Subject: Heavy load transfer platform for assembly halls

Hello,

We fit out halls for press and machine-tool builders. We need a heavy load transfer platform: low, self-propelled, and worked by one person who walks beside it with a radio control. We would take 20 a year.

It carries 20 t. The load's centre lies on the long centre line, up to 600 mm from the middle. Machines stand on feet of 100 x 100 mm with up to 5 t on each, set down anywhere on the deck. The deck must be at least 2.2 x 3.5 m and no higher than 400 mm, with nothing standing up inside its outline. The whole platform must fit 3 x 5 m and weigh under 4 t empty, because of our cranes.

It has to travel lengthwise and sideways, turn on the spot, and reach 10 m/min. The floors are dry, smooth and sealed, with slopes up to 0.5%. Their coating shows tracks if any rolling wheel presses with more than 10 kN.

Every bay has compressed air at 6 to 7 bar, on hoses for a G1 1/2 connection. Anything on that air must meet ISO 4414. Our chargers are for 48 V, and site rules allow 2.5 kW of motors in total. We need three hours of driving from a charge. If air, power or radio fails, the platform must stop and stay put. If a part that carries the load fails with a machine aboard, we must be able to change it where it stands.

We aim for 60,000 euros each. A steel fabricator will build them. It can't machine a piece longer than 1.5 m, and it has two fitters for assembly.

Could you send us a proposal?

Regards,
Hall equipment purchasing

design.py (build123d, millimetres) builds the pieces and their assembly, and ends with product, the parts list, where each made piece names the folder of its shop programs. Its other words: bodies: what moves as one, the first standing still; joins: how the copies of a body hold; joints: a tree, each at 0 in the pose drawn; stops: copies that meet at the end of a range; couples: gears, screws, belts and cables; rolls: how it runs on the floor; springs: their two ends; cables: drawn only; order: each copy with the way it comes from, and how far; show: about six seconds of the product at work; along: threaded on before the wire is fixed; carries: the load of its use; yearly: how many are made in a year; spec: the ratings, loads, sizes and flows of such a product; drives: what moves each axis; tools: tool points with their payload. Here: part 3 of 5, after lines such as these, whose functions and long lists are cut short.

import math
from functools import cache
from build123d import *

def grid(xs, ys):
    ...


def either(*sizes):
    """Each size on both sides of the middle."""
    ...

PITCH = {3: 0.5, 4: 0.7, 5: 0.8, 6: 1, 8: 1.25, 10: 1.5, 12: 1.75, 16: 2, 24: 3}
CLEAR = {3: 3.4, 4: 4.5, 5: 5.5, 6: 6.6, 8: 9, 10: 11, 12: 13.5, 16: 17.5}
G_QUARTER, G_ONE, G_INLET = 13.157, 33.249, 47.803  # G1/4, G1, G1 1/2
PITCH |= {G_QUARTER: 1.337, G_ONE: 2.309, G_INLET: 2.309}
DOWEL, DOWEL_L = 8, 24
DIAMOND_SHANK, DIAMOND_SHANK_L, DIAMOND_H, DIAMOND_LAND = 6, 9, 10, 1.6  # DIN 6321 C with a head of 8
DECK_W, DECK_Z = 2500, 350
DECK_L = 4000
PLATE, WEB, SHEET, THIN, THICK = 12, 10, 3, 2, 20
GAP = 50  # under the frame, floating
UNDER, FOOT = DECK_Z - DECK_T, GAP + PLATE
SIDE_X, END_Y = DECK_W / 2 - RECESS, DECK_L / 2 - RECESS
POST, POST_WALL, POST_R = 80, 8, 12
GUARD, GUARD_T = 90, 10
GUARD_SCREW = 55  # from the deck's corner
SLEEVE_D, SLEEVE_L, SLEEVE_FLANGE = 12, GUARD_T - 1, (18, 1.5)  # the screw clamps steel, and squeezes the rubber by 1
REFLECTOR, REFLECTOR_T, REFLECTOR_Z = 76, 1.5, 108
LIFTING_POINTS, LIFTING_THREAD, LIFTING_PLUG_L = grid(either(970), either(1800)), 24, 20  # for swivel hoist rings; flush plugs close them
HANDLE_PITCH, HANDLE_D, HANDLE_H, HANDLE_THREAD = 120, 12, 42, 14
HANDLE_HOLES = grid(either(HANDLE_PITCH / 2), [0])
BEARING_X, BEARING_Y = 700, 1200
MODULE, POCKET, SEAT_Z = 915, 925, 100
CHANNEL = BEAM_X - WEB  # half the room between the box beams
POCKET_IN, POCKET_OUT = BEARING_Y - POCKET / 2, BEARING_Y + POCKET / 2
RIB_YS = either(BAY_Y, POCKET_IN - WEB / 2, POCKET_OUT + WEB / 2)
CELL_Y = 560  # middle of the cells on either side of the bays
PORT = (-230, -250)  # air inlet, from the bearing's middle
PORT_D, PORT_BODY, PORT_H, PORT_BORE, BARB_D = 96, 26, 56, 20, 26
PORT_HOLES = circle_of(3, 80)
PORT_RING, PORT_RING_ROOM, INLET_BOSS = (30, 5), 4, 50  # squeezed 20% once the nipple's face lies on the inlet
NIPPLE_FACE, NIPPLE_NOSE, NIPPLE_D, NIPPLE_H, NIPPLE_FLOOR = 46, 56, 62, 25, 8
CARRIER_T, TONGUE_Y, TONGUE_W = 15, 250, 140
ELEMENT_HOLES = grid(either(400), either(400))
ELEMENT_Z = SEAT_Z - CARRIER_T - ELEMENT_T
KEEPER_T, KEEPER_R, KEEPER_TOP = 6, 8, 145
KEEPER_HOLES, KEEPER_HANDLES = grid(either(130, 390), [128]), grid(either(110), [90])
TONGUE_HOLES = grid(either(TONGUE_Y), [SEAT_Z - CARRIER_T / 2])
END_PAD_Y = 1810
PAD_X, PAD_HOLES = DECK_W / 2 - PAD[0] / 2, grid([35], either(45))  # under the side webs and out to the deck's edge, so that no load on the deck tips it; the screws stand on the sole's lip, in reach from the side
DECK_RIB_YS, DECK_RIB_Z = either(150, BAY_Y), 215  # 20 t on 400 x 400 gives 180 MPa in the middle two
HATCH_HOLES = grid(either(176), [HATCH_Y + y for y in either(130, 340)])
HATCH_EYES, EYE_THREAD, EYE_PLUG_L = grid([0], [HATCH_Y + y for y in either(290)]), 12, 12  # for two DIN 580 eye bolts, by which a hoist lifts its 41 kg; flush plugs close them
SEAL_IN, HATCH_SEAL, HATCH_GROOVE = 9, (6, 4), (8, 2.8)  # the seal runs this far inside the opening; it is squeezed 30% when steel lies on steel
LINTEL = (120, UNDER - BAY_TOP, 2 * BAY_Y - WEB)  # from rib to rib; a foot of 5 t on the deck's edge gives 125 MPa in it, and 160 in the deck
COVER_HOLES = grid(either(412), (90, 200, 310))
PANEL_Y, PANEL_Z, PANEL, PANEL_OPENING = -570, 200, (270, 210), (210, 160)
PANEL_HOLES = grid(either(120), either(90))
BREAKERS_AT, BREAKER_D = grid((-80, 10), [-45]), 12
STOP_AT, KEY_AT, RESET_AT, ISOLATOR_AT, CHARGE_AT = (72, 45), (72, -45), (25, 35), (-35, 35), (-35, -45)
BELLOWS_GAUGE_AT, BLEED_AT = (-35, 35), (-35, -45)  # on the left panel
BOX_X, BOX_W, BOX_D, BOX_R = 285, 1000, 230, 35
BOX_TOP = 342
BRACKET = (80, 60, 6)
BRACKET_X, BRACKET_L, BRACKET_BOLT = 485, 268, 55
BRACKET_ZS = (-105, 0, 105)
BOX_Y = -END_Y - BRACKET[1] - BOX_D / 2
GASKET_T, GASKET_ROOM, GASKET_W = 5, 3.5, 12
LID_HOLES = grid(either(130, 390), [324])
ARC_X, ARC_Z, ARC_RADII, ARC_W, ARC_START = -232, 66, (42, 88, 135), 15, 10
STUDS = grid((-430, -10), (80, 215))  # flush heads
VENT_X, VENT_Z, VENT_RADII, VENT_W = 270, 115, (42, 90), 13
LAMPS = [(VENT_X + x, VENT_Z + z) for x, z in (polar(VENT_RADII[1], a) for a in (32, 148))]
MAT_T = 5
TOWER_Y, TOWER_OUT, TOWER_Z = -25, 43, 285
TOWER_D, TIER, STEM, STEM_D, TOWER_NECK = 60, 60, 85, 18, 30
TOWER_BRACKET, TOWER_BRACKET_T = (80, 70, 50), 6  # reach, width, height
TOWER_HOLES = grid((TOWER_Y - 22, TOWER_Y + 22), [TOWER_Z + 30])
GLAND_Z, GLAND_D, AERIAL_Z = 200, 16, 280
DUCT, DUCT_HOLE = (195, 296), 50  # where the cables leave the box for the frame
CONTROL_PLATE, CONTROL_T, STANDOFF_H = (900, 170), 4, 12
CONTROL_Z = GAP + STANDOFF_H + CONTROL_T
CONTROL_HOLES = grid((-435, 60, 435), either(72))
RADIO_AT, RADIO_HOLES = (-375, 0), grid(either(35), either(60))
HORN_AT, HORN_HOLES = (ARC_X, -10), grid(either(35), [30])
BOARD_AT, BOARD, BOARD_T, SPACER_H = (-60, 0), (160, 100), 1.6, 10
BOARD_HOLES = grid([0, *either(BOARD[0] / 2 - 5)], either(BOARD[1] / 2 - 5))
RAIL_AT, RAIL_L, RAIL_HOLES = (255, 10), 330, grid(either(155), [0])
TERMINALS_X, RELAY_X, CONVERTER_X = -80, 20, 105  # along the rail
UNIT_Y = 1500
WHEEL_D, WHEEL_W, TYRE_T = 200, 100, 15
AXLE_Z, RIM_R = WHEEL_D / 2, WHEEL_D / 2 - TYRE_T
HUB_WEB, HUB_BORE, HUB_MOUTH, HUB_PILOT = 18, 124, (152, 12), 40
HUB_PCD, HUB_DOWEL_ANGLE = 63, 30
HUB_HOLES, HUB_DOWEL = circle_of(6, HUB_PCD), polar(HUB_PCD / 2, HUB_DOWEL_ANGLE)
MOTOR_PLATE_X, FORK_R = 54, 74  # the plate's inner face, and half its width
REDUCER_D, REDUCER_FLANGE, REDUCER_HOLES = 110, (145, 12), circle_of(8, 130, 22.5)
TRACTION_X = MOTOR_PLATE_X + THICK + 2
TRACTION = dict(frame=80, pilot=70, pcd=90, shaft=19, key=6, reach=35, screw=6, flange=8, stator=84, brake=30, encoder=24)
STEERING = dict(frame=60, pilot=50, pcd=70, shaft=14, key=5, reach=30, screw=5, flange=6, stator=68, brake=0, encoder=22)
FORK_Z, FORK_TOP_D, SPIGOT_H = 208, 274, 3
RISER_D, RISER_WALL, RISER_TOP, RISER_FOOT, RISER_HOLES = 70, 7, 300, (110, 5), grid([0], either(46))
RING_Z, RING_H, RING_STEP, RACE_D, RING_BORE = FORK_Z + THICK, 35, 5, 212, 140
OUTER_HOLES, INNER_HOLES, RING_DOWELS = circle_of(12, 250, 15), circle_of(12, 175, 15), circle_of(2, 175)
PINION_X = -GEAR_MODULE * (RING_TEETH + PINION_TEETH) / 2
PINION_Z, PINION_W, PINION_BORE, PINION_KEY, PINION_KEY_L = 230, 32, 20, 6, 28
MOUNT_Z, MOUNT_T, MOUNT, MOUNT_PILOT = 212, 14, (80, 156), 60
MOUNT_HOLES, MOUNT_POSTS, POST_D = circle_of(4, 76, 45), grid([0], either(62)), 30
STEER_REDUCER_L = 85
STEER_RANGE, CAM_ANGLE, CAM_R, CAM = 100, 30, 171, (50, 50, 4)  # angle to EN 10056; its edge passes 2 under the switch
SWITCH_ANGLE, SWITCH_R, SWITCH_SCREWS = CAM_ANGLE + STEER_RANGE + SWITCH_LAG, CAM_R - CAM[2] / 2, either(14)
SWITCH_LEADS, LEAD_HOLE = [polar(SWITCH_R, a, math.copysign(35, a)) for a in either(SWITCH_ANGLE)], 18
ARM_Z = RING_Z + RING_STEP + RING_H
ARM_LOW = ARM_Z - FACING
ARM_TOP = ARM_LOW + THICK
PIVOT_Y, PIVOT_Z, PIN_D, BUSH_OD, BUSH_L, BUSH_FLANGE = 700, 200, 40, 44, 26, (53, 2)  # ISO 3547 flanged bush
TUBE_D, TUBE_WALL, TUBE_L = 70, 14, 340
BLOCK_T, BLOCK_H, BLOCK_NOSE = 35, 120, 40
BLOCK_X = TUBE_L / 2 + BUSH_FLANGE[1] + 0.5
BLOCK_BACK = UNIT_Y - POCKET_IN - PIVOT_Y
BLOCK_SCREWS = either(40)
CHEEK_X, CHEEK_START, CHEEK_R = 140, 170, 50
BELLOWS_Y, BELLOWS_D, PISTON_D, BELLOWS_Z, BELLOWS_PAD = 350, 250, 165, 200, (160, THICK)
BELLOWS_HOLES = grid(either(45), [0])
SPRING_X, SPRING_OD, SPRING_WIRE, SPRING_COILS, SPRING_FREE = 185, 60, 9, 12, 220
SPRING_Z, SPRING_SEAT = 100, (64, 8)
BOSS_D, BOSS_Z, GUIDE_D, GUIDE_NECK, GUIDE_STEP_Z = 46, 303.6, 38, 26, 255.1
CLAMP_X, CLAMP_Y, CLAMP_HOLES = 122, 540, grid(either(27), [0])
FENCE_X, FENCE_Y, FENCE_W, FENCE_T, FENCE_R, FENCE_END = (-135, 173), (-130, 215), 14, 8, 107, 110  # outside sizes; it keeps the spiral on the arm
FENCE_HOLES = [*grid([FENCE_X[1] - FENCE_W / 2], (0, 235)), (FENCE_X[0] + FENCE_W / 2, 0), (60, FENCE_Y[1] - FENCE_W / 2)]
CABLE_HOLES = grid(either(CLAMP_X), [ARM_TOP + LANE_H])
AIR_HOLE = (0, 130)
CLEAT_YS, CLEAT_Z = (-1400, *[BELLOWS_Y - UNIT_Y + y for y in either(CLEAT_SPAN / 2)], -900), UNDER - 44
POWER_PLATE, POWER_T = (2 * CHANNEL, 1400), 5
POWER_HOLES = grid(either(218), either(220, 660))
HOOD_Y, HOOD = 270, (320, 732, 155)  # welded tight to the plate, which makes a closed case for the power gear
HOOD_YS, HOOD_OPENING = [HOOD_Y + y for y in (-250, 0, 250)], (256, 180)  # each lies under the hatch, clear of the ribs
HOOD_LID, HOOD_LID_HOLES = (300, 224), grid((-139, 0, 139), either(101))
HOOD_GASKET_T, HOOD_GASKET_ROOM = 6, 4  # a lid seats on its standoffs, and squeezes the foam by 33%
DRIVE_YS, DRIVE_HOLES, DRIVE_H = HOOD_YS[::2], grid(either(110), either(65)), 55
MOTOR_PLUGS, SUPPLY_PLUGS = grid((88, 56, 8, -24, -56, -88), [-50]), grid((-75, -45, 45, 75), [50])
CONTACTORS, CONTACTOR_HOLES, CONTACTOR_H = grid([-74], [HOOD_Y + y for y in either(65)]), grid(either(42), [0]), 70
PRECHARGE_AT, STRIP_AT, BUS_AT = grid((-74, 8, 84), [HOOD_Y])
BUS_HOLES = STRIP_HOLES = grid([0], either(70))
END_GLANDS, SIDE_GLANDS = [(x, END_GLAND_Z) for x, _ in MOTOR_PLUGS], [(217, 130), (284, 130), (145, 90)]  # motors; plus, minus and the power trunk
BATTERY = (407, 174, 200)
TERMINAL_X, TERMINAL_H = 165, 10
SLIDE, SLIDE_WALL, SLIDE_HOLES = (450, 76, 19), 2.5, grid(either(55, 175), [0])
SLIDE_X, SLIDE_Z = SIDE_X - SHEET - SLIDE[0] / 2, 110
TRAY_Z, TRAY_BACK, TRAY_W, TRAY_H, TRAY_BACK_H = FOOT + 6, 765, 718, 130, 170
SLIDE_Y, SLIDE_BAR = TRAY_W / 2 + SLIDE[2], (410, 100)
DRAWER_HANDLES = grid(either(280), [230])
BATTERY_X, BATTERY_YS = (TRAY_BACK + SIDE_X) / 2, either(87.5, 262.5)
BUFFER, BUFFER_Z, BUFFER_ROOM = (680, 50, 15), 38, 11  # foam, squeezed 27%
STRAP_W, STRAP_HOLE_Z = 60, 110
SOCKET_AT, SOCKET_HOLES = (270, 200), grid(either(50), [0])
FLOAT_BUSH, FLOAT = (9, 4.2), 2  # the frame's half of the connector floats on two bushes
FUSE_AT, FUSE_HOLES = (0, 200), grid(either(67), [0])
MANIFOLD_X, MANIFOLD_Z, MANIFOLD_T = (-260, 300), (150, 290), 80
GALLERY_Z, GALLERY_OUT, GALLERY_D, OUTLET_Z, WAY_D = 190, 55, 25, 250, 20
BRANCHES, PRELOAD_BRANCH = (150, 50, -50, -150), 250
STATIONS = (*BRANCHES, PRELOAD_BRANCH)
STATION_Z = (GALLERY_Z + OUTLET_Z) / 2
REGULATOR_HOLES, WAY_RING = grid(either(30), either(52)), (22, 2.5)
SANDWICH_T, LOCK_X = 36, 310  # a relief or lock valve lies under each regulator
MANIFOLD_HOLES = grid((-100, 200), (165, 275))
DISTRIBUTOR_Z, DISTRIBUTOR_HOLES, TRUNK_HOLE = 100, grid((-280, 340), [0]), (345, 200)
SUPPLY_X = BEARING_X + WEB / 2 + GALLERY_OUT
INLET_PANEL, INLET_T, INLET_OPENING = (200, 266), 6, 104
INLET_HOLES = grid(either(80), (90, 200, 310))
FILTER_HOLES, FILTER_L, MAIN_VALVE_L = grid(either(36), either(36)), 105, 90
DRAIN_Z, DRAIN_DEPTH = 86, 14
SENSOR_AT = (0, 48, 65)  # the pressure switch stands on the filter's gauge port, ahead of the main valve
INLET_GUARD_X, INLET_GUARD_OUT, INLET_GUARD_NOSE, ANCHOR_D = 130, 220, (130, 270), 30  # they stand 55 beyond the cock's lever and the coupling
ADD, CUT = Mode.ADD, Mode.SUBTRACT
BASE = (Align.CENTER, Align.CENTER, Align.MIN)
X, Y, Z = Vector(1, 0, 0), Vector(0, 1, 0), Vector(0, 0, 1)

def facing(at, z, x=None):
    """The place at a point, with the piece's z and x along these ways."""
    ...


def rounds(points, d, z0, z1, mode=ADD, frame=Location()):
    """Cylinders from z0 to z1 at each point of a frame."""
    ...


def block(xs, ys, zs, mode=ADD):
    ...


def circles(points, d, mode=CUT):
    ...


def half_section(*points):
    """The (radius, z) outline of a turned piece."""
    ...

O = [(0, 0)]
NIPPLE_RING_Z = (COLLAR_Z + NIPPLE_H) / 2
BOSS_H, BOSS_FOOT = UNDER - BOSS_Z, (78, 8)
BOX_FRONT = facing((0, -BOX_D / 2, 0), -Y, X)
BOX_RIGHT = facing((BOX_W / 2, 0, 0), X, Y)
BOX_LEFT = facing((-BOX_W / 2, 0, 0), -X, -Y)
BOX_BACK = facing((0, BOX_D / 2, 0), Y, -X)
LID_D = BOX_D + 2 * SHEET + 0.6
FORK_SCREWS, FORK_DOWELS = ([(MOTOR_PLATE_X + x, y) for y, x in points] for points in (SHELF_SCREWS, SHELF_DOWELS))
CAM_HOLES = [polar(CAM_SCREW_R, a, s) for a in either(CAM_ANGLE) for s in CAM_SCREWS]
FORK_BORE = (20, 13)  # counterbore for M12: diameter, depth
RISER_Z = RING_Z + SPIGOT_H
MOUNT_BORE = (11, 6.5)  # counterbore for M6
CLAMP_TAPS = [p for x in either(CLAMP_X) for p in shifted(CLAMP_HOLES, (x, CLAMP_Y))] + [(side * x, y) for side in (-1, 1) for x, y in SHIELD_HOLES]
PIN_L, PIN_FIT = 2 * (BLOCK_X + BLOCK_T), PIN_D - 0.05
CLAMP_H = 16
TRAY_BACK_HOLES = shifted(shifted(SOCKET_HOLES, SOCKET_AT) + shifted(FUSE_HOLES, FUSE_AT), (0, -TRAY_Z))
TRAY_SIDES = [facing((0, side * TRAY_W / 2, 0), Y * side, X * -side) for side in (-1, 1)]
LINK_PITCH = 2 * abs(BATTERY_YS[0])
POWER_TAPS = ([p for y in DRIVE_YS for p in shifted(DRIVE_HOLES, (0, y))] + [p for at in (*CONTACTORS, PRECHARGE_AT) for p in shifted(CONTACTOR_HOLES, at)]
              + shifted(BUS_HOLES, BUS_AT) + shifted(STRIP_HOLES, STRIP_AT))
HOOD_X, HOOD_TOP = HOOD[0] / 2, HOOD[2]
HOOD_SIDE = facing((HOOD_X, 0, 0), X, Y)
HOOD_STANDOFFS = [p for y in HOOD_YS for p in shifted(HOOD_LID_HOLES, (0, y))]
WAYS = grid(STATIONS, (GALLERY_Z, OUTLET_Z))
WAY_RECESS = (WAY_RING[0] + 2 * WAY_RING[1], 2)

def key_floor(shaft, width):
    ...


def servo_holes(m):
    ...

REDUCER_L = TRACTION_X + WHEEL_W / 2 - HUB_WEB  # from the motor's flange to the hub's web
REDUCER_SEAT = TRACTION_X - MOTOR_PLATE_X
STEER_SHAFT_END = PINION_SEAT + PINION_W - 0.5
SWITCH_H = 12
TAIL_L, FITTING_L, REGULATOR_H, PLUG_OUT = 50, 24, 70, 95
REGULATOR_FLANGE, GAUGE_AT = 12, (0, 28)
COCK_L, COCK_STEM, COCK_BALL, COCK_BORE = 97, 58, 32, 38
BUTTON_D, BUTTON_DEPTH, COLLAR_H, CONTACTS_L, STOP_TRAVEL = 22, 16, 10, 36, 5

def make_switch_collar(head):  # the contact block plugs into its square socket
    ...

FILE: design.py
@cache
def make_contact_block(width, height):
    with BuildPart() as contacts:
        block(either(width / 2), either(height / 2), (-BUTTON_DEPTH - CONTACTS_L, -BUTTON_DEPTH))
        block(either(7), either(7), (-BUTTON_DEPTH, 4 - BUTTON_DEPTH))
    return contacts.part


@cache
def make_bleed_block():  # with its silencer; the tube plugs in at the back
    with BuildPart() as valve:
        add(make_contact_block(30, 40))
        rounds(O, 12, 0, 14, ADD, facing((15, 0, -BUTTON_DEPTH - CONTACTS_L / 2), X))
    return valve.part


CHARGE_D, CHARGE_H, FLAP_T, FLAP_HINGE = 36, 16, 4, (0, 22, 16)


@cache
def make_charge_socket():  # its contacts lie deep in their holes; the plug's nose works the break contacts behind it
    with BuildPart() as socket:
        add(make_switch_collar(CHARGE_D))
        rounds(O, CHARGE_D, 0, CHARGE_H)
        rounds(grid(either(7), [0]), 5, 2, CHARGE_H, CUT)
        rounds([(0, -9)], 4, 2, CHARGE_H, CUT)
        for x in either(7):
            block((x - 2, x + 2), (12, FLAP_HINGE[1]), (8, CHARGE_H))
            rounds(O, 7, x - 2, x + 2, ADD, facing(FLAP_HINGE, X))
        rounds(O, 3, -9, 9, ADD, facing(FLAP_HINGE, X))
    return socket.part


@cache
def make_charge_flap():  # a spring shuts it
    with BuildPart() as flap:
        rounds(O, CHARGE_D, CHARGE_H, CHARGE_H + FLAP_T)
        block(either(4.8), (0, FLAP_HINGE[1]), (CHARGE_H, CHARGE_H + FLAP_T))
        block(either(6), (-CHARGE_D / 2 - 5, 0), (CHARGE_H + 2, CHARGE_H + FLAP_T))
        rounds(O, 7, -4.8, 4.8, ADD, facing(FLAP_HINGE, X))
        rounds(O, 3.1, -4.8, 4.8, CUT, facing(FLAP_HINGE, X))
    return flap.part


FLANGE_T, PLUG_H, GLAND_H, GLAND_THREAD = 4, 16, 23, 8


def flanged_case(holes, screw, size, plugs, plug_d=12):
    """A case on a screwed flange, with plugs or studs on top."""
    w, d = max(max(abs(x) for x, _ in holes) + 8, size[0] / 2), max(max(abs(y) for _, y in holes) + 8, size[1] / 2)
    with BuildPart() as case:
        block(either(size[0] / 2), either(size[1] / 2), (0, size[2]))
        fillet(case.edges().filter_by(Axis.Z), 4)
        block(either(w), either(d), (0, FLANGE_T))
        rounds(holes, CLEAR[screw], 0, FLANGE_T, CUT)
        rounds(plugs, plug_d, size[2], size[2] + PLUG_H)
    return case.part


CONTACTOR_STUDS, BUS_STUDS, STRIP_PLUGS = grid(either(16), [12]) + [(0, -18)], grid(either(16), (-42, -14, 14, 42)), grid([0], (-55, -33, -11, 11, 33, 55))
LOW_H, RADIO_H, RADIO_PLUGS = 36, 50, grid(either(20), [0])


@cache
def make_servo_drive():
    return flanged_case(DRIVE_HOLES, 5, (204, 160, DRIVE_H), MOTOR_PLUGS + SUPPLY_PLUGS, 14)


@cache
def make_contactor():
    return flanged_case(CONTACTOR_HOLES, 5, (62, 62, CONTACTOR_H), CONTACTOR_STUDS)


PRECHARGE_STUDS = grid((-22, 0, 22), [0])


@cache
def make_precharge_unit():
    return flanged_case(CONTACTOR_HOLES, 5, (62, 56, LOW_H), PRECHARGE_STUDS)


FUSE_CASE = (110, 40, 28)


@cache
def make_fuse_holder():  # its cables enter from above
    with BuildPart() as holder:
        Box(*FUSE_CASE, align=BASE)
        block(either(75), either(10), (0, FLANGE_T))
        rounds(FUSE_HOLES, CLEAR[6], 0, FLANGE_T, CUT)
    return holder.part


BREAKER_BACK = -SHEET - 35


@cache
def make_breaker():  # its bush comes through the panel from behind
    with BuildPart() as breaker:
        block(either(10), either(17), (BREAKER_BACK, -SHEET))
        rounds(O, BREAKER_D, -SHEET, 9)
        rounds(O, 7, 9, 15)
    return breaker.part


@cache
def make_bus_bar():
    return flanged_case(BUS_HOLES, 5, (60, 120, LOW_H), BUS_STUDS)


@cache
def make_signal_block():
    return flanged_case(STRIP_HOLES, 5, (32, 126, LOW_H), STRIP_PLUGS)


@cache
def make_radio_receiver():
    return flanged_case(RADIO_HOLES, 4, (90, 104, RADIO_H), RADIO_PLUGS)


HORN_Z = 68


@cache
def make_horn():
    with BuildPart() as horn:
        block(either(45), (-10, 40), (0, FLANGE_T))
        block(either(20), (-10, 15), (0, HORN_Z))
        revolve(facing((0, 15, HORN_Z), -Y) * half_section((0, 0), (34, 0), (34, 35), (62, 85), (58, 85), (28, 37), (0, 37)), Axis((0, 0, HORN_Z), Y))
        rounds(HORN_HOLES, CLEAR[4], 0, FLANGE_T, CUT)
    return horn.part


RAIL_H = 7.5


@cache
def make_din_rail():  # EN 60715, 35 x 7.5
    with BuildPart() as rail:
        block(either(RAIL_L / 2), either(13.5), (0, RAIL_H))
        block(either(RAIL_L / 2), either(17.5), (RAIL_H - 1, RAIL_H))
        block(either(RAIL_L / 2), either(12.5), (1, RAIL_H), CUT)
        rounds(RAIL_HOLES, CLEAR[4], 0, 1, CUT)
    return rail.part


RAIL_UNITS = dict(terminals=(120, 56, 48), relay=(45, 100, 110), converter=(55, 110, 105))


@cache
def make_rail_unit(width, depth, height):  # hooks under the rail's lips
    with BuildPart() as unit:
        block(either(width / 2), either(depth / 2), (RAIL_H, height))
        chamfer(unit.edges().filter_by(Axis.X).group_by(Axis.Z)[-1], 8)
        block(either(width / 2), either(20), (RAIL_H - 3, RAIL_H))
        block(either(width / 2), either(17.5), (RAIL_H - 1, RAIL_H), CUT)
        block(either(width / 2), either(16.9), (RAIL_H - 3, RAIL_H), CUT)
    return unit.part


@cache
def make_battery():
    top = BATTERY[2] + TERMINAL_H
    with BuildPart() as battery:
        Box(*BATTERY, align=BASE)
        fillet(battery.edges().filter_by(Axis.Z), 8)
        rounds(grid(either(TERMINAL_X), [0]), 22, BATTERY[2], top)
        rounds(grid(either(TERMINAL_X), [0]), 8, top - 16, top, CUT)
    return battery.part


@cache
def make_cable_lug():
    with BuildPart() as lug:
        with BuildSketch():
            SlotCenterPoint((-14, 0), (0, 0), 18)
            circles(O, 8.4)
        extrude(amount=SHEET)
        rounds([(0, 7)], 12, -37, -17, ADD, facing((0, 0, 0), X, Y))
    return lug.part


SOCKET, SOCKET_H, SOCKET_FLANGE = (64, 44), 40, (124, 56)
PLUG_FLOOR = TRAY_BACK - BEARING_X - WEB / 2 - SOCKET_H - 2  # the drawer's front seats first, with 2 between the halves
POLES, POLE_D, SHROUD_H = grid(either(14), [0]), 10, 22


@cache
def make_battery_socket():  # the live half, on the tray: its contacts lie deep in their holes
    with BuildPart() as socket:
        Box(*SOCKET, SOCKET_H, align=BASE)
        chamfer(socket.edges().group_by(Axis.Z)[-1], 2)
        Box(*SOCKET_FLANGE, FLANGE_T, align=BASE)
        rounds(SOCKET_HOLES, CLEAR[6], 0, FLANGE_T, CUT)
        with Locations(*[(x, y, SOCKET_H) for x, y in POLES]):
            CounterSinkHole(POLE_D / 2 + 0.05, POLE_D / 2 + 1, depth=SHROUD_H, counter_sink_angle=90)
    return socket.part


@cache
def make_battery_plug():  # on the frame: the shroud's funnel centres it before the pins enter
    top = PLUG_FLOOR + SHROUD_H
    with BuildPart() as plug:
        Box(SOCKET[0] + 10, SOCKET[1] + 10, top, align=BASE)
        block(either(SOCKET[0] / 2 + 0.3), either(SOCKET[1] / 2 + 0.3), (PLUG_FLOOR, top), CUT)
        chamfer(plug.faces().sort_by(Axis.Z)[-1].inner_wires()[0].edges(), 3)
        Box(*SOCKET_FLANGE, FLANGE_T, align=BASE)
        rounds(SOCKET_HOLES, FLOAT_BUSH[0] + 2 * FLOAT, 0, FLANGE_T, CUT)
        rounds(POLES, POLE_D, PLUG_FLOOR, top - 6)
        chamfer(plug.edges().filter_by(GeomType.CIRCLE).group_by(Axis.Z)[-1], 1.5)
    return plug.part


def slide_rail(height, flange, flanges, web, hole):
    """One of a slide's three rails, from the frame's side at z = 0; balls, cages and end stops are left out"""
    with BuildPart() as rail:
        block(either(SLIDE[0] / 2), either(height / 2), (web, web + SLIDE_WALL))
        for side in (-1, 1):
            block(either(SLIDE[0] / 2), (side * height / 2, side * (height / 2 - flange)), flanges)
        rounds(SLIDE_HOLES, hole, 0, SLIDE[2], CUT)
    return rail.part


@cache
def make_frame_rail():
    return slide_rail(SLIDE[1], SLIDE_WALL, (0, 16), 0, CLEAR[6])


@cache
def make_middle_rail():  # the frame rail's screws go in through its holes
    return slide_rail(SLIDE[1] - 2 * SLIDE_WALL - 0.1, 5, (3, 16), (SLIDE[2] - SLIDE_WALL) / 2, 12)


@cache
def make_drawer_rail():
    return slide_rail(SLIDE[1] - 2 * SLIDE_WALL - 10.2, SLIDE_WALL, (11, SLIDE[2]), SLIDE[2] - SLIDE_WALL, CLEAR[6])


# ---------------------------------------------------------------- Where the copies stand
SAME, HALF_TURN, FLIP = Location(), Rot(0, 0, 180), Rot(180, 0, 0)


def lengthwise(x):
    """A web along y, from x toward +x."""
    return facing((x, 0, 0), X, Y)


def crosswise(y):
    """A web along x, from y toward -y."""
    return facing((0, y, 0), -Y, X)


def both(*places):
    """These places, and the same again half a turn about the deck's middle."""
    return [turn * at for turn in (SAME, HALF_TURN) for at in places]


def on(frame, points=O, z=0, turn=SAME):
    return [frame * Pos(x, y, z) * turn for x, y in points]


def each(frames, points=O, z=0, turn=SAME):
    return [at for frame in frames for at in on(frame, points, z, turn)]


UNITS = both(Pos(0, -UNIT_Y, 0))


def units(*places):
    return [unit * at for unit in UNITS for at in places]


def on_axle(x, way):
    return facing((x, 0, AXLE_Z), X * way, Y * way)


def keyed(m):
    return Pos(key_floor(m["shaft"], m["key"]), 0, m["reach"] - 14)


BEARINGS = both(*[Pos(BEARING_X, y, 0) for y in either(BEARING_Y)])
KEEPERS = [at * lengthwise(SIDE_X - BEARING_X) for at in BEARINGS]
CORNERS = [Pos(x * DECK_W / 2, y * DECK_L / 2, (FOOT + UNDER) / 2) * Rot(0, 0, 90 * k) for k, (x, y) in enumerate([(1, 1), (-1, 1), (-1, -1), (1, -1)])]
GUARD_FACES = [at * face for at in CORNERS for face in (facing((GUARD_T, 0, 0), X, Y), facing((0, GUARD_T, 0), Y, X))]
PORTS = each(BEARINGS, [PORT], SEAT_Z + WEB)
NIPPLES = each(BEARINGS, [PORT], SEAT_Z)

PADS = both(*on(SAME, grid([PAD_X], either(CELL_Y, END_PAD_Y)), GAP, FLIP))
SIDES = both(lengthwise(SIDE_X))
PANELS = each(SIDES, [(PANEL_Y, PANEL_Z)])
STOPS = each(PANELS, [STOP_AT], SHEET)
KEY_SWITCH, RESET, ISOLATOR, CHARGE = on(PANELS[0], [KEY_AT, RESET_AT, ISOLATOR_AT, CHARGE_AT], SHEET)
BREAKERS = on(PANELS[0], BREAKERS_AT, SHEET)
BELLOWS_GAUGE, BLEED = on(PANELS[1], [BELLOWS_GAUGE_AT, BLEED_AT], SHEET)
CLEATS = [facing((CHANNEL, y, CLEAT_Z), -X, -Y) for y in CLEAT_YS]
BOX = Pos(BOX_X, BOX_Y, 0)
LID = BOX * Pos(0, (LID_D - BOX_D) / 2 - SHEET, 0)
BOX_BRACKETS = [facing((BOX_X + side * BRACKET_X, -END_Y, (FOOT + UNDER) / 2), Z * -side, X * side) for side in (-1, 1)]
TOWER_SHELF = BOX * Pos(BOX_W / 2, TOWER_Y, TOWER_Z)
TOWER = TOWER_SHELF * Pos(TOWER_OUT, 0, 0)
GLAND, AERIAL = BOX * BOX_RIGHT * Pos(TOWER_Y, GLAND_Z), BOX * BOX_LEFT * Pos(0, AERIAL_Z)
CONTROLS = BOX * Pos(0, 0, CONTROL_Z)
RADIO, HORN, PCB, RAIL = on(CONTROLS, [RADIO_AT, HORN_AT, BOARD_AT, RAIL_AT])
HUB = on_axle(0, 1)
MOTOR_PLATE, WHEEL_MOTOR = on_axle(MOTOR_PLATE_X, 1), on_axle(TRACTION_X, -1)
STEER_MOTOR, STEER_MOUNT = Pos(PINION_X, 0, MOUNT_Z - STEER_REDUCER_L), Pos(PINION_X, 0, MOUNT_Z)
SWITCHES = [Rot(0, 0, a) * Pos(SWITCH_R, 0, ARM_Z) * FLIP for a in either(SWITCH_ANGLE)]
PIVOT, BELLOWS = facing((0, PIVOT_Y, PIVOT_Z), X, Y), Pos(0, BELLOWS_Y, BELLOWS_Z)
HANGERS, BLOCK_XS = grid(either(SPRING_X), [BELLOWS_Y]), either(BLOCK_X + BLOCK_T / 2)
CLAMPS = on(SAME, grid(either(CLAMP_X), [CLAMP_Y]), ARM_TOP)
POWER = Pos(0, 0, GAP)
DRIVES = [POWER * Pos(0, y, 0) * turn for y, turn in zip(DRIVE_YS, (SAME, HALF_TURN))]
PRECHARGE, BUS, STRIP = on(POWER, [PRECHARGE_AT, BUS_AT, STRIP_AT])
HOOD_ENDS = [POWER * Pos(0, HOOD_Y, 0) * at for at in both(crosswise(THIN - HOOD[1] / 2))]
HOOD_LIDS = on(POWER, grid([0], HOOD_YS), HOOD_TOP + HOOD_GASKET_ROOM)
HOOD_GLANDS = each(HOOD_ENDS, END_GLANDS, THIN) + on(POWER * HOOD_SIDE, SIDE_GLANDS)
TRAY = Pos(0, 0, TRAY_Z)
STRAP_ENDS = [TRAY * Pos(BATTERY_X, 0, STRAP_HOLE_Z) * side for side in TRAY_SIDES]
SLIDES = [facing((SLIDE_X, side * SLIDE_Y, SLIDE_Z), Y * -side, X) for side in (-1, 1)]
KEEPER_GRIPS, DRAWER_GRIPS = each(KEEPERS, KEEPER_HANDLES), on(SIDES[0], DRAWER_HANDLES)
POLE_Z = TRAY_Z + SHEET + BATTERY[2] + TERMINAL_H
LUGS = grid([BATTERY_X - TERMINAL_X], BATTERY_YS[2:])
FRAME_PLUG = facing((BEARING_X + WEB / 2, *SOCKET_AT), X, Y)
TRAY_SOCKET, FUSE = (facing((TRAY_BACK, *at), -X, -Y) for at in (SOCKET_AT, FUSE_AT))
AIR_PANEL = HALF_TURN * lengthwise(BEARING_X + WEB / 2)
SANDWICHES = on(AIR_PANEL, grid(STATIONS, [STATION_Z]), MANIFOLD_T)
REGULATORS = each(SANDWICHES, z=SANDWICH_T)
GALLERY_ENDS = [AIR_PANEL * facing((x, GALLERY_Z, GALLERY_OUT), way) for x, way in zip(MANIFOLD_X, (-X, X))]
DISTRIBUTOR = AIR_PANEL * Pos(0, DISTRIBUTOR_Z)
INLET, INLET_FACE = facing((-SUPPLY_X, END_Y, GALLERY_Z), -Y, X), facing((-SUPPLY_X, END_Y, 0), Y, -X)
COCK, DRAIN = on(INLET_FACE, grid([0], (GALLERY_Z, DRAIN_Z)), INLET_T)
TAILS = [*on(AIR_PANEL, grid(BRANCHES, [OUTLET_Z]), 0, FLIP), GALLERY_ENDS[0], INLET * Pos(0, 0, FILTER_L + MAIN_VALVE_L)]
HOSE_ENDS = each(TAILS, z=TAIL_L) + each(PORTS, z=PORT_H)
SENSOR, Y_FITTING = INLET * facing(SENSOR_AT, Y, -X), AIR_PANEL * Pos(PRELOAD_BRANCH, OUTLET_Z) * FLIP

PLACES = {
    # Frame
    "Deck": [Pos(0, 0, UNDER)],
    "Front web": [crosswise(WEB - END_Y)],
    "Rear web": [HALF_TURN * crosswise(WEB - END_Y)],
    "Side web": both(lengthwise(SIDE_X - WEB)),
    "Lintel": both(facing((SIDE_X - WEB - LINTEL[0] / 2, 0, UNDER - LINTEL[1] / 2), Y, X)),
    "Inner web": both(lengthwise(CHANNEL)),
    "Right beam web": [lengthwise(BEARING_X - WEB / 2)],
    "Left beam web": [HALF_TURN * lengthwise(BEARING_X - WEB / 2)],
    "Rib": both(*[crosswise(y + WEB / 2) for y in RIB_YS]),
    "Pocket rib": both(*[crosswise(y + WEB / 2) for y in either(BEARING_Y)]),
    "Cross web": both(crosswise(WEB - POCKET_IN)),
    "Deck rib": [crosswise(y + PLATE / 2) for y in DECK_RIB_YS],
    "Hatch frame": [Pos(0, 0, UNDER - PLATE)],
    "End sole": both(HALF_TURN * Pos(0, 0, GAP)),
    "Middle sole": both(Pos(0, 0, GAP)),
    "Cross sole": both(Pos(0, 0, GAP)),
    "Slide bar": [crosswise(-SLIDE_Y), crosswise(SLIDE_Y + PLATE)],
    "Bearing seat": each(BEARINGS, z=SEAT_Z),
    "Ledge": [at * crosswise(y) for at in BEARINGS for y in (THICK - POCKET / 2, POCKET / 2)],
    "Corner post": each(CORNERS, [(-POST / 2, -POST / 2)]),
    "Lifting boss": on(SAME, LIFTING_POINTS, UNDER),
    "Inlet guard": [Pos(0, END_Y, 0) * lengthwise(x - SUPPLY_X) for x in (-INLET_GUARD_X - PLATE, INLET_GUARD_X)],
    "Hanger boss": units(*on(SAME, HANGERS, BOSS_Z)),
    "Bellows pad": units(Pos(0, BELLOWS_Y, UNDER - BELLOWS_PAD[1])),
    "Hatch": [Pos(0, 0, UNDER)],
    "Hatch seal": [Pos(0, 0, UNDER + HATCH_GROOVE[1] - HATCH_SEAL[1])],
    "Hatch screw": on(SAME, HATCH_HOLES, DECK_Z),
    "Hatch plug": on(SAME, HATCH_EYES, DECK_Z),
    "Lifting plug": on(SAME, LIFTING_POINTS, DECK_Z),
    "Corner guard": each(CORNERS, [(GUARD_T, GUARD_T)], turn=HALF_TURN),
    "Guard sleeve": each(GUARD_FACES, [(-GUARD_SCREW, 0)], SLEEVE_L - GUARD_T),
    "Guard screw": each(GUARD_FACES, [(-GUARD_SCREW, 0)], SLEEVE_L - GUARD_T + SLEEVE_FLANGE[1]),
    "Reflector": each(GUARD_FACES, grid([GUARD_T - GUARD / 2 + 1], either(REFLECTOR_Z))),
    "Rest pad": PADS,
    "Pad face": each(PADS, z=THICK),
    "Pad screw": each(PADS, PAD_HOLES, -PLATE, FLIP),
    "Grommet": [*on(crosswise(WEB - END_Y), [DUCT]), *on(AIR_PANEL, [TRUNK_HOLE], -WEB), *both(*[facing((x, -POCKET_IN, z), Y) for x, z in (*CABLE_HOLES, DUCT, AIR_HOLE)])],
    "Cable cleat": CLEATS,
    "Cleat washer": each(CLEATS, z=6),
    "Cleat screw": each(CLEATS, z=7.6),
    # Air bearings
    "Carrier": each(BEARINGS, z=SEAT_Z - CARRIER_T),
    "Air bearing back": BEARINGS,
    "Air bearing root": BEARINGS,
    "Air bearing cushion": BEARINGS,
    "Element screw": each(BEARINGS, ELEMENT_HOLES, ELEMENT_Z, FLIP),
    "Air port": PORTS,
    "Port screw": each(PORTS, PORT_HOLES, -WEB, FLIP),
    "Port nipple": NIPPLES,
    "Port spring": each(NIPPLES, z=NIPPLE_FLOOR),
    "Nipple seal": each(NIPPLES, z=NIPPLE_RING_Z),
    "Port seal": each(NIPPLES, z=PORT_RING_ROOM - PORT_RING[1] / 2),
    "Keeper": each(BEARINGS, [(SIDE_X - BEARING_X, 0)]),
    "Keeper screw": each(KEEPERS, KEEPER_HOLES, KEEPER_T),
    "Tongue screw": each(KEEPERS, TONGUE_HOLES, KEEPER_T),
    "Keeper handle": each(KEEPER_GRIPS, z=KEEPER_T),
    "Keeper handle screw": each(KEEPER_GRIPS, HANDLE_HOLES, 0, FLIP),
    # Wheel
    "Wheel hub": units(HUB),
    "Tyre": units(HUB),
    "Hub dowel": units(*on(HUB, [HUB_DOWEL], HUB_WEB - WHEEL_W / 2, Rot(0, 0, HUB_DOWEL_ANGLE))),
    "Hub screw": units(*on(HUB, HUB_HOLES, -WHEEL_W / 2, FLIP)),
    "Wheel reducer output": units(WHEEL_MOTOR * Rot(0, 0, 120)),
    "Wheel reducer input": units(WHEEL_MOTOR),
    "Traction rotor": units(WHEEL_MOTOR),
    "Traction key": units(WHEEL_MOTOR * keyed(TRACTION)),
    # Fork
    "Wheel reducer case": units(WHEEL_MOTOR),
    "Traction stator": units(WHEEL_MOTOR),
    "Traction brake": units(WHEEL_MOTOR),
    "Traction encoder": units(WHEEL_MOTOR),
    "Traction screw": units(*on(WHEEL_MOTOR, servo_holes(TRACTION), -TRACTION["flange"], FLIP)),
    "Motor plate": units(MOTOR_PLATE),
    "Reducer screw": units(*on(MOTOR_PLATE, REDUCER_HOLES, THICK)),
    "Fork top": units(Pos(0, 0, FORK_Z)),
    "Fork dowel": units(*on(SAME, FORK_DOWELS[:1], FORK_Z - DOWEL_L / 2)),
    "Fork diamond pin": units(*on(SAME, FORK_DOWELS[1:], FORK_Z, FLIP * Rot(0, 0, 90))),
    "Fork screw": units(*on(SAME, FORK_SCREWS, RING_Z + SPIGOT_H - FORK_BORE[1])),
    "Stop block": units(*[Rot(0, 0, a) * facing((CAM_R, 0, FORK_Z - CAM[2]), Y, -X) for a in either(CAM_ANGLE)]),
    "Stop block screw": units(*on(SAME, CAM_HOLES, FORK_Z - CAM[2], FLIP)),
    "Slewing gear ring": units(Pos(0, 0, RING_Z)),
    "Gear ring screw": units(*on(SAME, OUTER_HOLES, RING_Z + RING_H - 11)),
    "Cable riser": units(Pos(0, 0, RISER_Z)),
    "Riser screw": units(*on(SAME, RISER_HOLES, RISER_Z + RISER_FOOT[1])),
    # Steering
    "Pinion": units(Pos(PINION_X, 0, PINION_Z)),
    "Pinion key": units(Pos(PINION_X + key_floor(PINION_BORE, PINION_KEY), 0, PINION_Z + PINION_W / 2)),
    "Pinion washer": units(Pos(PINION_X, 0, PINION_Z + PINION_W)),
    "Pinion screw": units(Pos(PINION_X, 0, PINION_Z + PINION_W + 1.5)),
    "Steering reducer output": units(STEER_MOTOR),
    "Steering reducer input": units(STEER_MOTOR),
    "Steering rotor": units(STEER_MOTOR),
    "Steering key": units(STEER_MOTOR * keyed(STEERING)),
    # Arm
    "Steering reducer case": units(STEER_MOTOR),
    "Steering stator": units(STEER_MOTOR),
    "Steering encoder": units(STEER_MOTOR),
    "Steering screw": units(*on(STEER_MOTOR, servo_holes(STEERING), -STEERING["flange"], FLIP)),
    "Steering mount": units(STEER_MOUNT),
    "Mount screw": units(*on(STEER_MOUNT, MOUNT_HOLES, MOUNT_T - MOUNT_BORE[1])),
    "Mount post": units(*on(STEER_MOUNT, MOUNT_POSTS, MOUNT_T)),
    "Post screw": units(*on(STEER_MOUNT, MOUNT_POSTS, 0, FLIP)),
    "Slewing inner ring": units(Pos(0, 0, RING_Z)),
    "Ring dowel": units(*on(SAME, RING_DOWELS[:1], ARM_Z - DIAMOND_H)),
    "Ring diamond pin": units(*on(SAME, RING_DOWELS[1:], ARM_Z, FLIP)),
    "Inner ring screw": units(*on(SAME, INNER_HOLES, ARM_TOP)),
    "Arm plate": units(Pos(0, 0, ARM_LOW)),
    "Arm cheek": units(lengthwise(CHEEK_X), lengthwise(-CHEEK_X - PLATE)),
    "Bellows seat": units(BELLOWS * Pos(0, 0, -THICK)),
    "Pivot tube": units(PIVOT),
    "Pivot bush": units(*[facing((side * TUBE_L / 2, PIVOT_Y, PIVOT_Z), X * side) for side in (-1, 1)]),
    "Limit switch": units(*SWITCHES),
    "Switch screw": units(*each(SWITCHES, grid([0], SWITCH_SCREWS), SWITCH_H - 4.5)),
    "Steering clamp": units(CLAMPS[0]),
    "Traction clamp": units(CLAMPS[1]),
    "Lead bush": units(*on(SAME, SWITCH_LEADS, ARM_Z)),
    "Pinion guard": units(STEER_MOUNT * Pos(0, 0, MOUNT_T)),
    "Steering shield": units(Pos(0, 0, ARM_TOP)),
    "Traction shield": units(Pos(0, 0, ARM_TOP)),
    "Clamp screw": units(*on(SAME, CLAMP_TAPS, ARM_TOP + CLAMP_H)),
    "Cable fence": units(Pos(0, 0, ARM_TOP)),
    "Fence screw": units(*on(SAME, FENCE_HOLES, ARM_TOP + FENCE_T)),
    "Bellows piston": units(BELLOWS),
    "Bellows screw": units(*on(BELLOWS, BELLOWS_HOLES, -THICK, FLIP)),
    "Bellows fitting": units(BELLOWS * FLIP),
    # Arm's hold on the frame
    "Bellows": units(BELLOWS),
    "Pivot pin": units(PIVOT),
    "Pivot block": units(*[PIVOT * Pos(0, 0, x - BLOCK_T / 2) for x in BLOCK_XS]),
    "Pin set screw": units(*on(SAME, grid(BLOCK_XS, [PIVOT_Y]), PIVOT_Z - PIN_FIT / 2 - 40, FLIP)),
    "Block bolt": units(*[facing((x, PIVOT_Y + BLOCK_BACK + WEB, PIVOT_Z + z), Y) for x, z in grid(BLOCK_XS, BLOCK_SCREWS)]),
    "Spring guide": units(*on(SAME, HANGERS, SPRING_Z)),
    "Spring seat": units(*on(SAME, HANGERS, SPRING_Z - SPRING_SEAT[1])),
    "Return spring": units(*on(SAME, HANGERS, SPRING_Z)),
    "Hanger bolt": units(*on(SAME, HANGERS, SPRING_Z - SPRING_SEAT[1], FLIP)),
    # Air supply
    "Manifold": [AIR_PANEL],
    "Manifold screw": on(AIR_PANEL, MANIFOLD_HOLES, MANIFOLD_T),
    "Regulator seal": [at for z in (MANIFOLD_T, MANIFOLD_T + SANDWICH_T) for at in on(AIR_PANEL, WAYS, z - WAY_RECESS[1] + WAY_RING[1] / 2)],
    "Relief valve": SANDWICHES[:-1],
    "Lock valve": SANDWICHES[-1:],
    "Regulator": REGULATORS[:-1],
    "Preload regulator": REGULATORS[-1:],
    "Regulator screw": each(REGULATORS, REGULATOR_HOLES, REGULATOR_FLANGE),
    "Gauge": each(REGULATORS, [GAUGE_AT], REGULATOR_H),
    "Pressure switch": [SENSOR],
    "Hose tail": TAILS,
    "Hose end": HOSE_ENDS,
    "Hose clip": HOSE_ENDS,
    "Gallery plug": GALLERY_ENDS[1:],
    "Y fitting": [Y_FITTING],
    "Distributor": [DISTRIBUTOR],
    "Distributor screw": on(DISTRIBUTOR, DISTRIBUTOR_HOLES, 8),
    "Air filter": [INLET],
    "Inlet panel": [INLET_FACE],
    "Inlet screw": on(INLET_FACE, INLET_HOLES, INLET_T),
    "Filter screw": on(INLET, FILTER_HOLES, -INLET_T, FLIP),
    "Main valve": [INLET * Pos(0, 0, FILTER_L)],
    "Air cock": [COCK],
    "Air cock lever": [COCK],
    "Hose coupling": [COCK * Pos(0, 0, COCK_L)],
    "Drain valve": [DRAIN],
    "Drain nut": on(DRAIN, z=-INLET_T, turn=FLIP),
    # Side covers and panels
    "Side cover": SIDES[1:],
    "Cover screw": each(SIDES, COVER_HOLES, SHEET),
    "Switch panel": PANELS[:1],
    "Stop panel": PANELS[1:],
    "Panel screw": each(PANELS, PANEL_HOLES, SHEET),
    "Stop collar": STOPS,
    "Stop head": STOPS,
    "Stop contacts": STOPS,
    "Key switch collar": [KEY_SWITCH],
    "Key switch lock": [KEY_SWITCH],
    "Key switch contacts": [KEY_SWITCH],
    "Reset collar": [RESET],
    "Reset head": [RESET],
    "Reset contacts": [RESET],
    "Isolator collar": [ISOLATOR],
    "Isolator handle": [ISOLATOR],
    "Isolator contacts": [ISOLATOR],
    "Charge socket": [CHARGE],
    "Charge flap": [CHARGE],
    "Charge contacts": [CHARGE],
    "Bleed collar": [BLEED],
    "Bleed key": [BLEED],
    "Bleed block": [BLEED],
    "Bellows gauge": [BELLOWS_GAUGE],
    "Gauge nut": on(BELLOWS_GAUGE, z=-SHEET, turn=FLIP),
    "Control breaker": BREAKERS[:1],
    "Charge breaker": BREAKERS[1:],
    "Breaker nut": BREAKERS,
    "Panel nut": each([STOPS[0], KEY_SWITCH, RESET, ISOLATOR, CHARGE, STOPS[1], BLEED], z=-SHEET, turn=FLIP),
    # Battery
    "Battery tray": [TRAY],
    "Frame rail": SLIDES,
    "Middle rail": SLIDES,
    "Drawer rail": SLIDES,
    "Frame rail screw": each(SLIDES, SLIDE_HOLES, SLIDE_WALL),
    "Drawer rail screw": each(SLIDES, SLIDE_HOLES, SLIDE[2] - SLIDE_WALL, FLIP),
    "Drawer front": SIDES[:1],
    "Drawer handle": each(DRAWER_GRIPS, z=SHEET),
    "Drawer handle screw": each(DRAWER_GRIPS, HANDLE_HOLES, 0, FLIP),
    "Battery": on(TRAY, grid([BATTERY_X], BATTERY_YS), SHEET),
    "Battery buffer": [TRAY * facing(at, out, Y) for at, out in (((TRAY_BACK + SHEET, 0, BUFFER_Z), X), ((SIDE_X - SHEET, 0, BUFFER_Z), -X), ((BATTERY_X, 0, SHEET + BATTERY[2] + BUFFER_ROOM), -Z))],
    "Battery strap": [TRAY * Pos(BATTERY_X, 0, 0)],
    "Strap screw": each(STRAP_ENDS, z=SHEET),
    "Tray nut": on(TRAY * lengthwise(TRAY_BACK + SHEET), TRAY_BACK_HOLES) + each(STRAP_ENDS, z=-SHEET, turn=FLIP) + each(SLIDES, SLIDE_HOLES, SLIDE[2] + SHEET),
    "Battery link": on(SAME, [*grid([BATTERY_X + TERMINAL_X], either(LINK_PITCH)), (BATTERY_X - TERMINAL_X, 0)], POLE_Z),
    "Cable lug": on(SAME, LUGS, POLE_Z),
    "Pole screw": on(SAME, grid([BATTERY_X + x for x in either(TERMINAL_X)], BATTERY_YS), POLE_Z + SHEET),
    "Battery plug": [FRAME_PLUG],
    "Battery socket": [TRAY_SOCKET],
    "Fuse holder": [FUSE],
    "Connector screw": on(TRAY_SOCKET, SOCKET_HOLES, FLANGE_T) + on(FUSE, FUSE_HOLES, FLANGE_T),
    "Float bush": on(FRAME_PLUG, SOCKET_HOLES, FLOAT_BUSH[1]),
    "Plug screw": on(FRAME_PLUG, SOCKET_HOLES, FLOAT_BUSH[1] + SLEEVE_FLANGE[1]),
    # Power plate
    "Power plate": [POWER * Pos(0, 0, -POWER_T)],
    "Belly screw": on(POWER, POWER_HOLES, -POWER_T, FLIP),
    "Servo drive": DRIVES,
    "Contactor": on(POWER, CONTACTORS),
    "Precharge unit": [PRECHARGE],
    "Bus bar": [BUS],
    "Signal block": [STRIP],
    "Power screw": on(POWER, POWER_TAPS, FLANGE_T),
    "Power hood": [POWER],
    "Hood end": HOOD_ENDS,
    "Hood standoff": on(POWER, HOOD_STANDOFFS, HOOD_TOP - THIN),
    "Hood gland": HOOD_GLANDS,
    "Gland nut": each(HOOD_GLANDS, z=-THIN, turn=FLIP),
    "Hood lid": HOOD_LIDS,
    "Hood gasket": each(HOOD_LIDS, z=-HOOD_GASKET_T),
    "Hood screw": each(HOOD_LIDS, HOOD_LID_HOLES, SHEET),
    # End box
    "Box wall": [BOX],
    "Box floor": [BOX],
    "Box bracket": BOX_BRACKETS,
    "Box bolt": [at * facing((BRACKET_BOLT, BRACKET[2], z), Y) for at in BOX_BRACKETS for z in BRACKET_ZS],
    "Box lid": [LID],
    "Lid gasket": [BOX * Pos(0, 0, BOX_TOP - SHEET - GASKET_T)],
    "Lid screw": on(BOX * BOX_FRONT, LID_HOLES, SHEET),
    "Box nut": on(BOX * BOX_FRONT, LID_HOLES, -SHEET, FLIP) + on(BOX * BOX_RIGHT, TOWER_HOLES, -SHEET, FLIP),
    "Grey panel": [BOX],
    "Panel stud": on(BOX * BOX_FRONT, STUDS, THIN, FLIP),
    "Stud nut": on(BOX * BOX_FRONT, STUDS, -SHEET, FLIP),
    "Horn mat": on(BOX * BOX_FRONT, [(ARC_X, ARC_Z + 2)], -SHEET - MAT_T),
    "Vent mat": on(BOX * BOX_FRONT, [(VENT_X, VENT_Z)], -SHEET - MAT_T),
    "Pilot lamp": on(BOX * BOX_FRONT, LAMPS),
    "Tower gland": [GLAND],
    "Aerial": [AERIAL],
    "Wall nut": each([*on(BOX * BOX_FRONT, LAMPS), GLAND, AERIAL], z=-SHEET, turn=FLIP),
    "Box grommet": [BOX * BOX_BACK * Pos(BOX_X - DUCT[0], DUCT[1]) * FLIP],
    "Tower bracket": [TOWER_SHELF],
    "Tower screw": on(BOX * BOX_RIGHT, TOWER_HOLES, TOWER_BRACKET_T),
    "Tower stem": [TOWER],
    "Tower base": on(TOWER, z=STEM),
    "Green lens": on(TOWER, z=STEM + TOWER_NECK),
    "Amber lens": on(TOWER, z=STEM + TOWER_NECK + TIER),
    "Red lens": on(TOWER, z=STEM + TOWER_NECK + 2 * TIER),
    "Tower cap": on(TOWER, z=STEM + TOWER_NECK + 3 * TIER),
    "Tower nut": on(TOWER, z=-TOWER_BRACKET_T, turn=FLIP),
    "Standoff": on(BOX, CONTROL_HOLES, GAP),
    "Control plate": [CONTROLS * Pos(0, 0, -CONTROL_T)],
    "Control plate screw": on(CONTROLS, CONTROL_HOLES),
    "Radio receiver": [RADIO],
    "Horn": [HORN],
    "Control screw": on(RADIO, RADIO_HOLES, FLANGE_T) + on(HORN, HORN_HOLES, FLANGE_T),
    "Rail screw": on(RAIL, RAIL_HOLES, 1),
    "Board spacer": on(PCB, BOARD_HOLES),
    "Control board": on(PCB, z=SPACER_H),
    "Board screw": on(PCB, BOARD_HOLES, SPACER_H + BOARD_T),
    "Din rail": [RAIL],
    "Terminal row": on(RAIL, [(TERMINALS_X, 0)]),
    "Safety relay": on(RAIL, [(RELAY_X, 0)]),
    "Converter": on(RAIL, [(CONVERTER_X, 0)]),
}

SCREWS = {
    "Hatch screw": ("ISO10642", 8, 25),
    "Guard screw": ("ISO7380", 8, 20),
    "Pad screw": ("ISO4017", 10, 30),
    "Cleat screw": ("ISO7380", 6, 16),
    "Element screw": ("ISO7380", 8, 16),
    "Port screw": ("ISO10642", 6, 35),  # long enough to catch over the free spring
    "Keeper screw": ("ISO7380", 8, 16),
    "Tongue screw": ("ISO7380", 6, 20),
    "Keeper handle screw": ("ISO7380", 6, 16),
    "Hub screw": ("ISO4762", 8, 30),
    "Traction screw": ("ISO4762", 6, 20),
    "Reducer screw": ("ISO4762", 6, 30),
    "Fork screw": ("ISO4762", 12, 30),
    "Stop block screw": ("ISO4762", 6, 16),
    "Gear ring screw": ("ISO4762", 10, 40),
    "Riser screw": ("ISO7380", 5, 16),
    "Pinion screw": ("ISO4762", 6, 16),
    "Steering screw": ("ISO4762", 5, 16),
    "Mount screw": ("ISO4762", 6, 20),
    "Post screw": ("ISO4762", 12, 75),
    "Inner ring screw": ("ISO10642", 10, 40),
    "Switch screw": ("ISO4762", 4, 16),
    "Clamp screw": ("ISO7380", 5, 25),
    "Fence screw": ("ISO7380", 5, 16),
    "Bellows screw": ("ISO4762", 8, 30),
    "Pin set screw": ("ISO4026", 10, 40),
    "Block bolt": ("ISO4017", 16, 35),
    "Hanger bolt": ("ISO4017", 16, 80),
    "Manifold screw": ("ISO4762", 8, 90),
    "Regulator screw": ("ISO4762", 6, 60),
    "Distributor screw": ("ISO4762", 5, 16),
    "Inlet screw": ("ISO7380", 8, 16),
    "Filter screw": ("ISO4762", 8, 16),
    "Cover screw": ("ISO7380", 8, 12),
    "Panel screw": ("ISO7380", 6, 12),
    "Frame rail screw": ("ISO7380", 6, 12),
    "Drawer rail screw": ("ISO7380", 6, 10),
    "Drawer handle screw": ("ISO7380", 6, 12),
    "Strap screw": ("ISO7380", 6, 10),
    "Connector screw": ("ISO4762", 6, 12),
    "Plug screw": ("ISO4762", 6, 16),
    "Belly screw": ("ISO7380", 8, 16),
    "Power screw": ("ISO4762", 5, 10),
    "Hood screw": ("ISO7380", 5, 10),
    "Box bolt": ("ISO4017", 10, 16),
    "Lid screw": ("ISO7380", 6, 10),
    "Tower screw": ("ISO7380", 6, 14),
    "Control plate screw": ("ISO4762", 5, 10),
    "Control screw": ("ISO4762", 4, 8),
    "Rail screw": ("ISO4762", 4, 5),
    "Board screw": ("ISO4762", 3, 6),
}

# ---------------------------------------------------------------- Materials and bought units
S355, S235, GALVANISED, ORANGE = "structural steel S355", "mild steel S235", "galvanised steel DX51D", "#dc4b26 paint"
AIR_BEARING = "air bearing lift actuator, urethane membrane 860, 88 kN at 2 bar, lift 25"
AIR_SPRING = "rolling-lobe air bellows actuator 250, 19.8 kN at 6 bar, 8 bar at most"
TRACTION_SERVO = "servo motor 750 W, 48 V, 3000 rpm, 2.39 N m, flange 80, with spring brake and encoder"
STEERING_SERVO = "servo motor 400 W, 48 V, 3000 rpm, 1.27 N m, flange 60, with multi-turn encoder"
WHEEL_REDUCER = "planetary wheel reducer 110, 150:1, 330 N m, flange output on sealed taper roller bearings, wheel load 10.5 kN"
STEERING_REDUCER = "planetary reducer 80, 50:1, keyed shaft 20, 110 N m"
SLEWING_RING = "sealed four-point ball slewing bearing 140 x 306 x 40, 100 teeth of module 3"
BALL_VALVE = "lockable ball valve G1 1/2, male and female, lever, 25 bar"
STOP_BUTTON = "mushroom emergency stop switch for an M22 panel nut, latching, with a block of two break contacts, 24 V"
KEY_LOCK = "key-operated selector switch for an M22 panel nut, off and on, with a block of two make contacts, 24 V"
RESET_BUTTON = "blue push button switch for an M22 panel nut, with a block of one make contact, 24 V"
TELESCOPIC_SLIDE = "heavy-duty ball-bearing drawer slide 76 x 19 x 450, travel 500, with end stops and disconnect lever, 230 kg a pair"
BOW_HANDLE = "bow handle 120, round bar 12, tapped M6"
ISOLATING_SWITCH = "battery isolator switch 80 V 150 A, rotary, 2 positions"
CHARGING_SOCKET = "finger-safe charging socket for an M22 panel nut, 2 poles, 60 V 25 A, with a sprung flap and two break contacts that the plug opens"
BLEED_VALVE = "key-operated vent valve 2/2 for an M22 panel nut, tube 8, 10 bar, with silencer; the key comes out open or shut"
DIAMOND_PIN = "diamond locating pin DIN 6321 C, hardened and ground, head 8 g6 x 10, shank 6 n6 x 9"
SIGNAL_TOWER = "LED signal tower 60, red, amber and green, 24 V 3 W, on a stem"


def made(folder, material, finish):
    return {"folder": folder, "material": material, "finish": finish}


def bought(name, material, finish, grams, threads=()):
    return {"bought": name, "material": material, "finish": finish, "grams": grams} | ({"threads": list(threads)} if threads else {})


def taps(points, d, z0, z1, pitch=None):
    return [{"male": False, "d": d, "pitch": pitch or PITCH[d], "from": [x, y, z0], "to": [x, y, z1]} for x, y in points]


def stud(d, z0, z1, pitch=None):
    return [thread | {"male": True} for thread in taps(O, d, z0, z1, pitch)]


GAUGE_PORT = taps(O, G_QUARTER, 0, 0)[0] | {"from": list(SENSOR_AT), "to": list(Vector(SENSOR_AT) - Y * 12)}
PIECES = {
    "Deck": made("deck", S355, ORANGE),
    "Front web": made("front_web", S355, ORANGE),

    "Rear web": made("rear_web", S355, ORANGE),
    "Side web": made("side_web", S355, ORANGE),
    "Lintel": made("lintel", S355, ORANGE),
    "Inner web": made("inner_web", S355, ORANGE),
    "Right beam web": made("right_beam_web", S355, ORANGE),
    "Left beam web": made("left_beam_web", S355, ORANGE),
    "Rib": made("rib", S355, ORANGE),
    "Pocket rib": made("pocket_rib", S355, ORANGE),
    "Cross web": made("cross_web", S355, ORANGE),
    "Deck rib": made("deck_rib", S355, ORANGE),
    "Hatch frame": made("hatch_frame", S355, ORANGE),
    "End sole": made("end_sole", S355, ORANGE),
    "Middle sole": made("middle_sole", S355, ORANGE),
    "Cross sole": made("cross_sole", S355, ORANGE),
    "Slide bar": made("slide_bar", S355, ORANGE),
    "Bearing seat": made("bearing_seat", S355, ORANGE),
    "Ledge": made("ledge", S355, ORANGE),
    "Corner post": made("corner_post", S235, ORANGE),
    "Lifting boss": made("lifting_boss", S355, ORANGE),
    "Inlet guard": made("inlet_guard", S355, ORANGE),
    "Hanger boss": made("hanger_boss", S355, ORANGE) | {"threads": taps(O, 16, 0, BOSS_H)},
    "Bellows pad": made("bellows_pad", S355, ORANGE),
    "Hatch": made("hatch", S355, ORANGE),
    "Hatch seal": bought("self-adhesive sealing strip 6 x 4, closed-cell NBR foam, ends bonded", "foam", "black rubber", 10),
    "Hatch plug": bought("flush blanking screw M12 x 12, hexagon socket, with a sealing patch", "steel", "zinc steel", 9, stud(EYE_THREAD, 0, -EYE_PLUG_L)),
    "Lifting plug": bought("flush blanking screw M24 x 20, hexagon socket, with a locking patch", "steel", "zinc steel", 55, stud(LIFTING_THREAD, 0, -LIFTING_PLUG_L)),
    "Corner guard": made("corner_guard", "rubber EPDM", "black rubber"),
    "Guard sleeve": bought("flanged spacer 8.4 x 12 x 9, flange 18", "steel", "blackened steel", 6),
    "Reflector": bought("self-adhesive yellow retro-reflector 76 x 76", "acrylic", "#f0b429 plastic", 10),
    "Rest pad": made("rest_pad", S355, "black paint"),
    "Pad face": made("pad_face", "rubber NBR", "black rubber"),
    "Grommet": bought("rubber grommet for a hole of 50 in 10 plate", "rubber", "black rubber", 14),
    "Cable cleat": made("cable_cleat", "PA12", "black plastic"),
    "Cleat washer": bought("large washer M6, 18 x 1.6", "steel", "zinc steel", 3),
    "Carrier": made("carrier", "aluminium 6061-T6", "aluminium"),
    "Air bearing back": bought(AIR_BEARING, "aluminium", "aluminium", 9600),
    "Air bearing root": bought(AIR_BEARING, "reinforced urethane", "#2f4f8f plastic", 1700),
    "Air bearing cushion": bought(AIR_BEARING, "reinforced urethane", "#2f4f8f plastic", 2100),
    "Air port": made("air_port", "aluminium 6061-T6", "aluminium"),
    "Port nipple": made("port_nipple", "acetal (POM)", "white plastic"),
    "Port spring": made("port_spring", "stainless steel 304", "stainless steel"),
    "Nipple seal": {"bought": "ORING 57x3"},
    "Port seal": {"bought": "ORING 30x5"},
    "Keeper": made("keeper", S235, ORANGE),
    "Keeper handle": bought(BOW_HANDLE, "steel", "black paint", 150, taps(HANDLE_HOLES, 6, 0, HANDLE_THREAD)),
    "Wheel hub": made("wheel_hub", "steel C45", "blackened steel"),
    "Tyre": made("tyre", "rubber PU", "#b5651d plastic"),
    "Hub dowel": bought(DIAMOND_PIN, "steel", "steel", 5),
    "Wheel reducer output": bought(WHEEL_REDUCER, "steel", "steel", 2400, taps(HUB_HOLES, 8, REDUCER_L, REDUCER_L - 18)),
    "Wheel reducer input": bought(WHEEL_REDUCER, "steel", "steel", 180),
    "Traction rotor": bought(TRACTION_SERVO, "steel", "steel", 700),
    "Traction key": bought("parallel key DIN 6885 A 6 x 6 x 20", "steel C45", "steel", 5),
    "Wheel reducer case": bought(WHEEL_REDUCER, "steel", "dark grey paint", 4300, taps(REDUCER_HOLES, 6, REDUCER_SEAT, REDUCER_SEAT + REDUCER_FLANGE[1]) + taps(servo_holes(TRACTION), 6, 0, 15)),
    "Traction stator": bought(TRACTION_SERVO, "aluminium", "black paint", 1700),
    "Traction brake": bought(TRACTION_SERVO, "steel", "dark grey paint", 600),
    "Traction encoder": bought(TRACTION_SERVO, "aluminium", "#c0281e paint", 150),
    "Motor plate": made("motor_plate", S355, "blackened steel"),
    "Fork top": made("fork_top", S355, "blackened steel"),
    "Fork dowel": {"bought": "ISO2338 8x24"},
    "Fork diamond pin": bought(DIAMOND_PIN, "steel", "steel", 5),
    "Stop block": made("stop_block", S235, "zinc steel"),
    "Slewing gear ring": bought(SLEWING_RING, "alloy steel 42CrMo4, teeth and race hardened", "steel", 8500),
    "Cable riser": made("cable_riser", "PA12", "black plastic"),
    "Pinion": made("pinion", "case-hardening steel 16MnCr5", "steel"),
    "Pinion key": bought("parallel key DIN 6885 A 6 x 6 x 28", "steel C45", "steel", 7),
    "Pinion washer": bought("penny washer M6, 25 x 1.5", "steel", "zinc steel", 5),
    "Steering reducer output": bought(STEERING_REDUCER, "steel", "steel", 900, taps(O, 6, STEER_SHAFT_END, STEER_SHAFT_END - 17)),
    "Steering reducer input": bought(STEERING_REDUCER, "steel", "steel", 120),
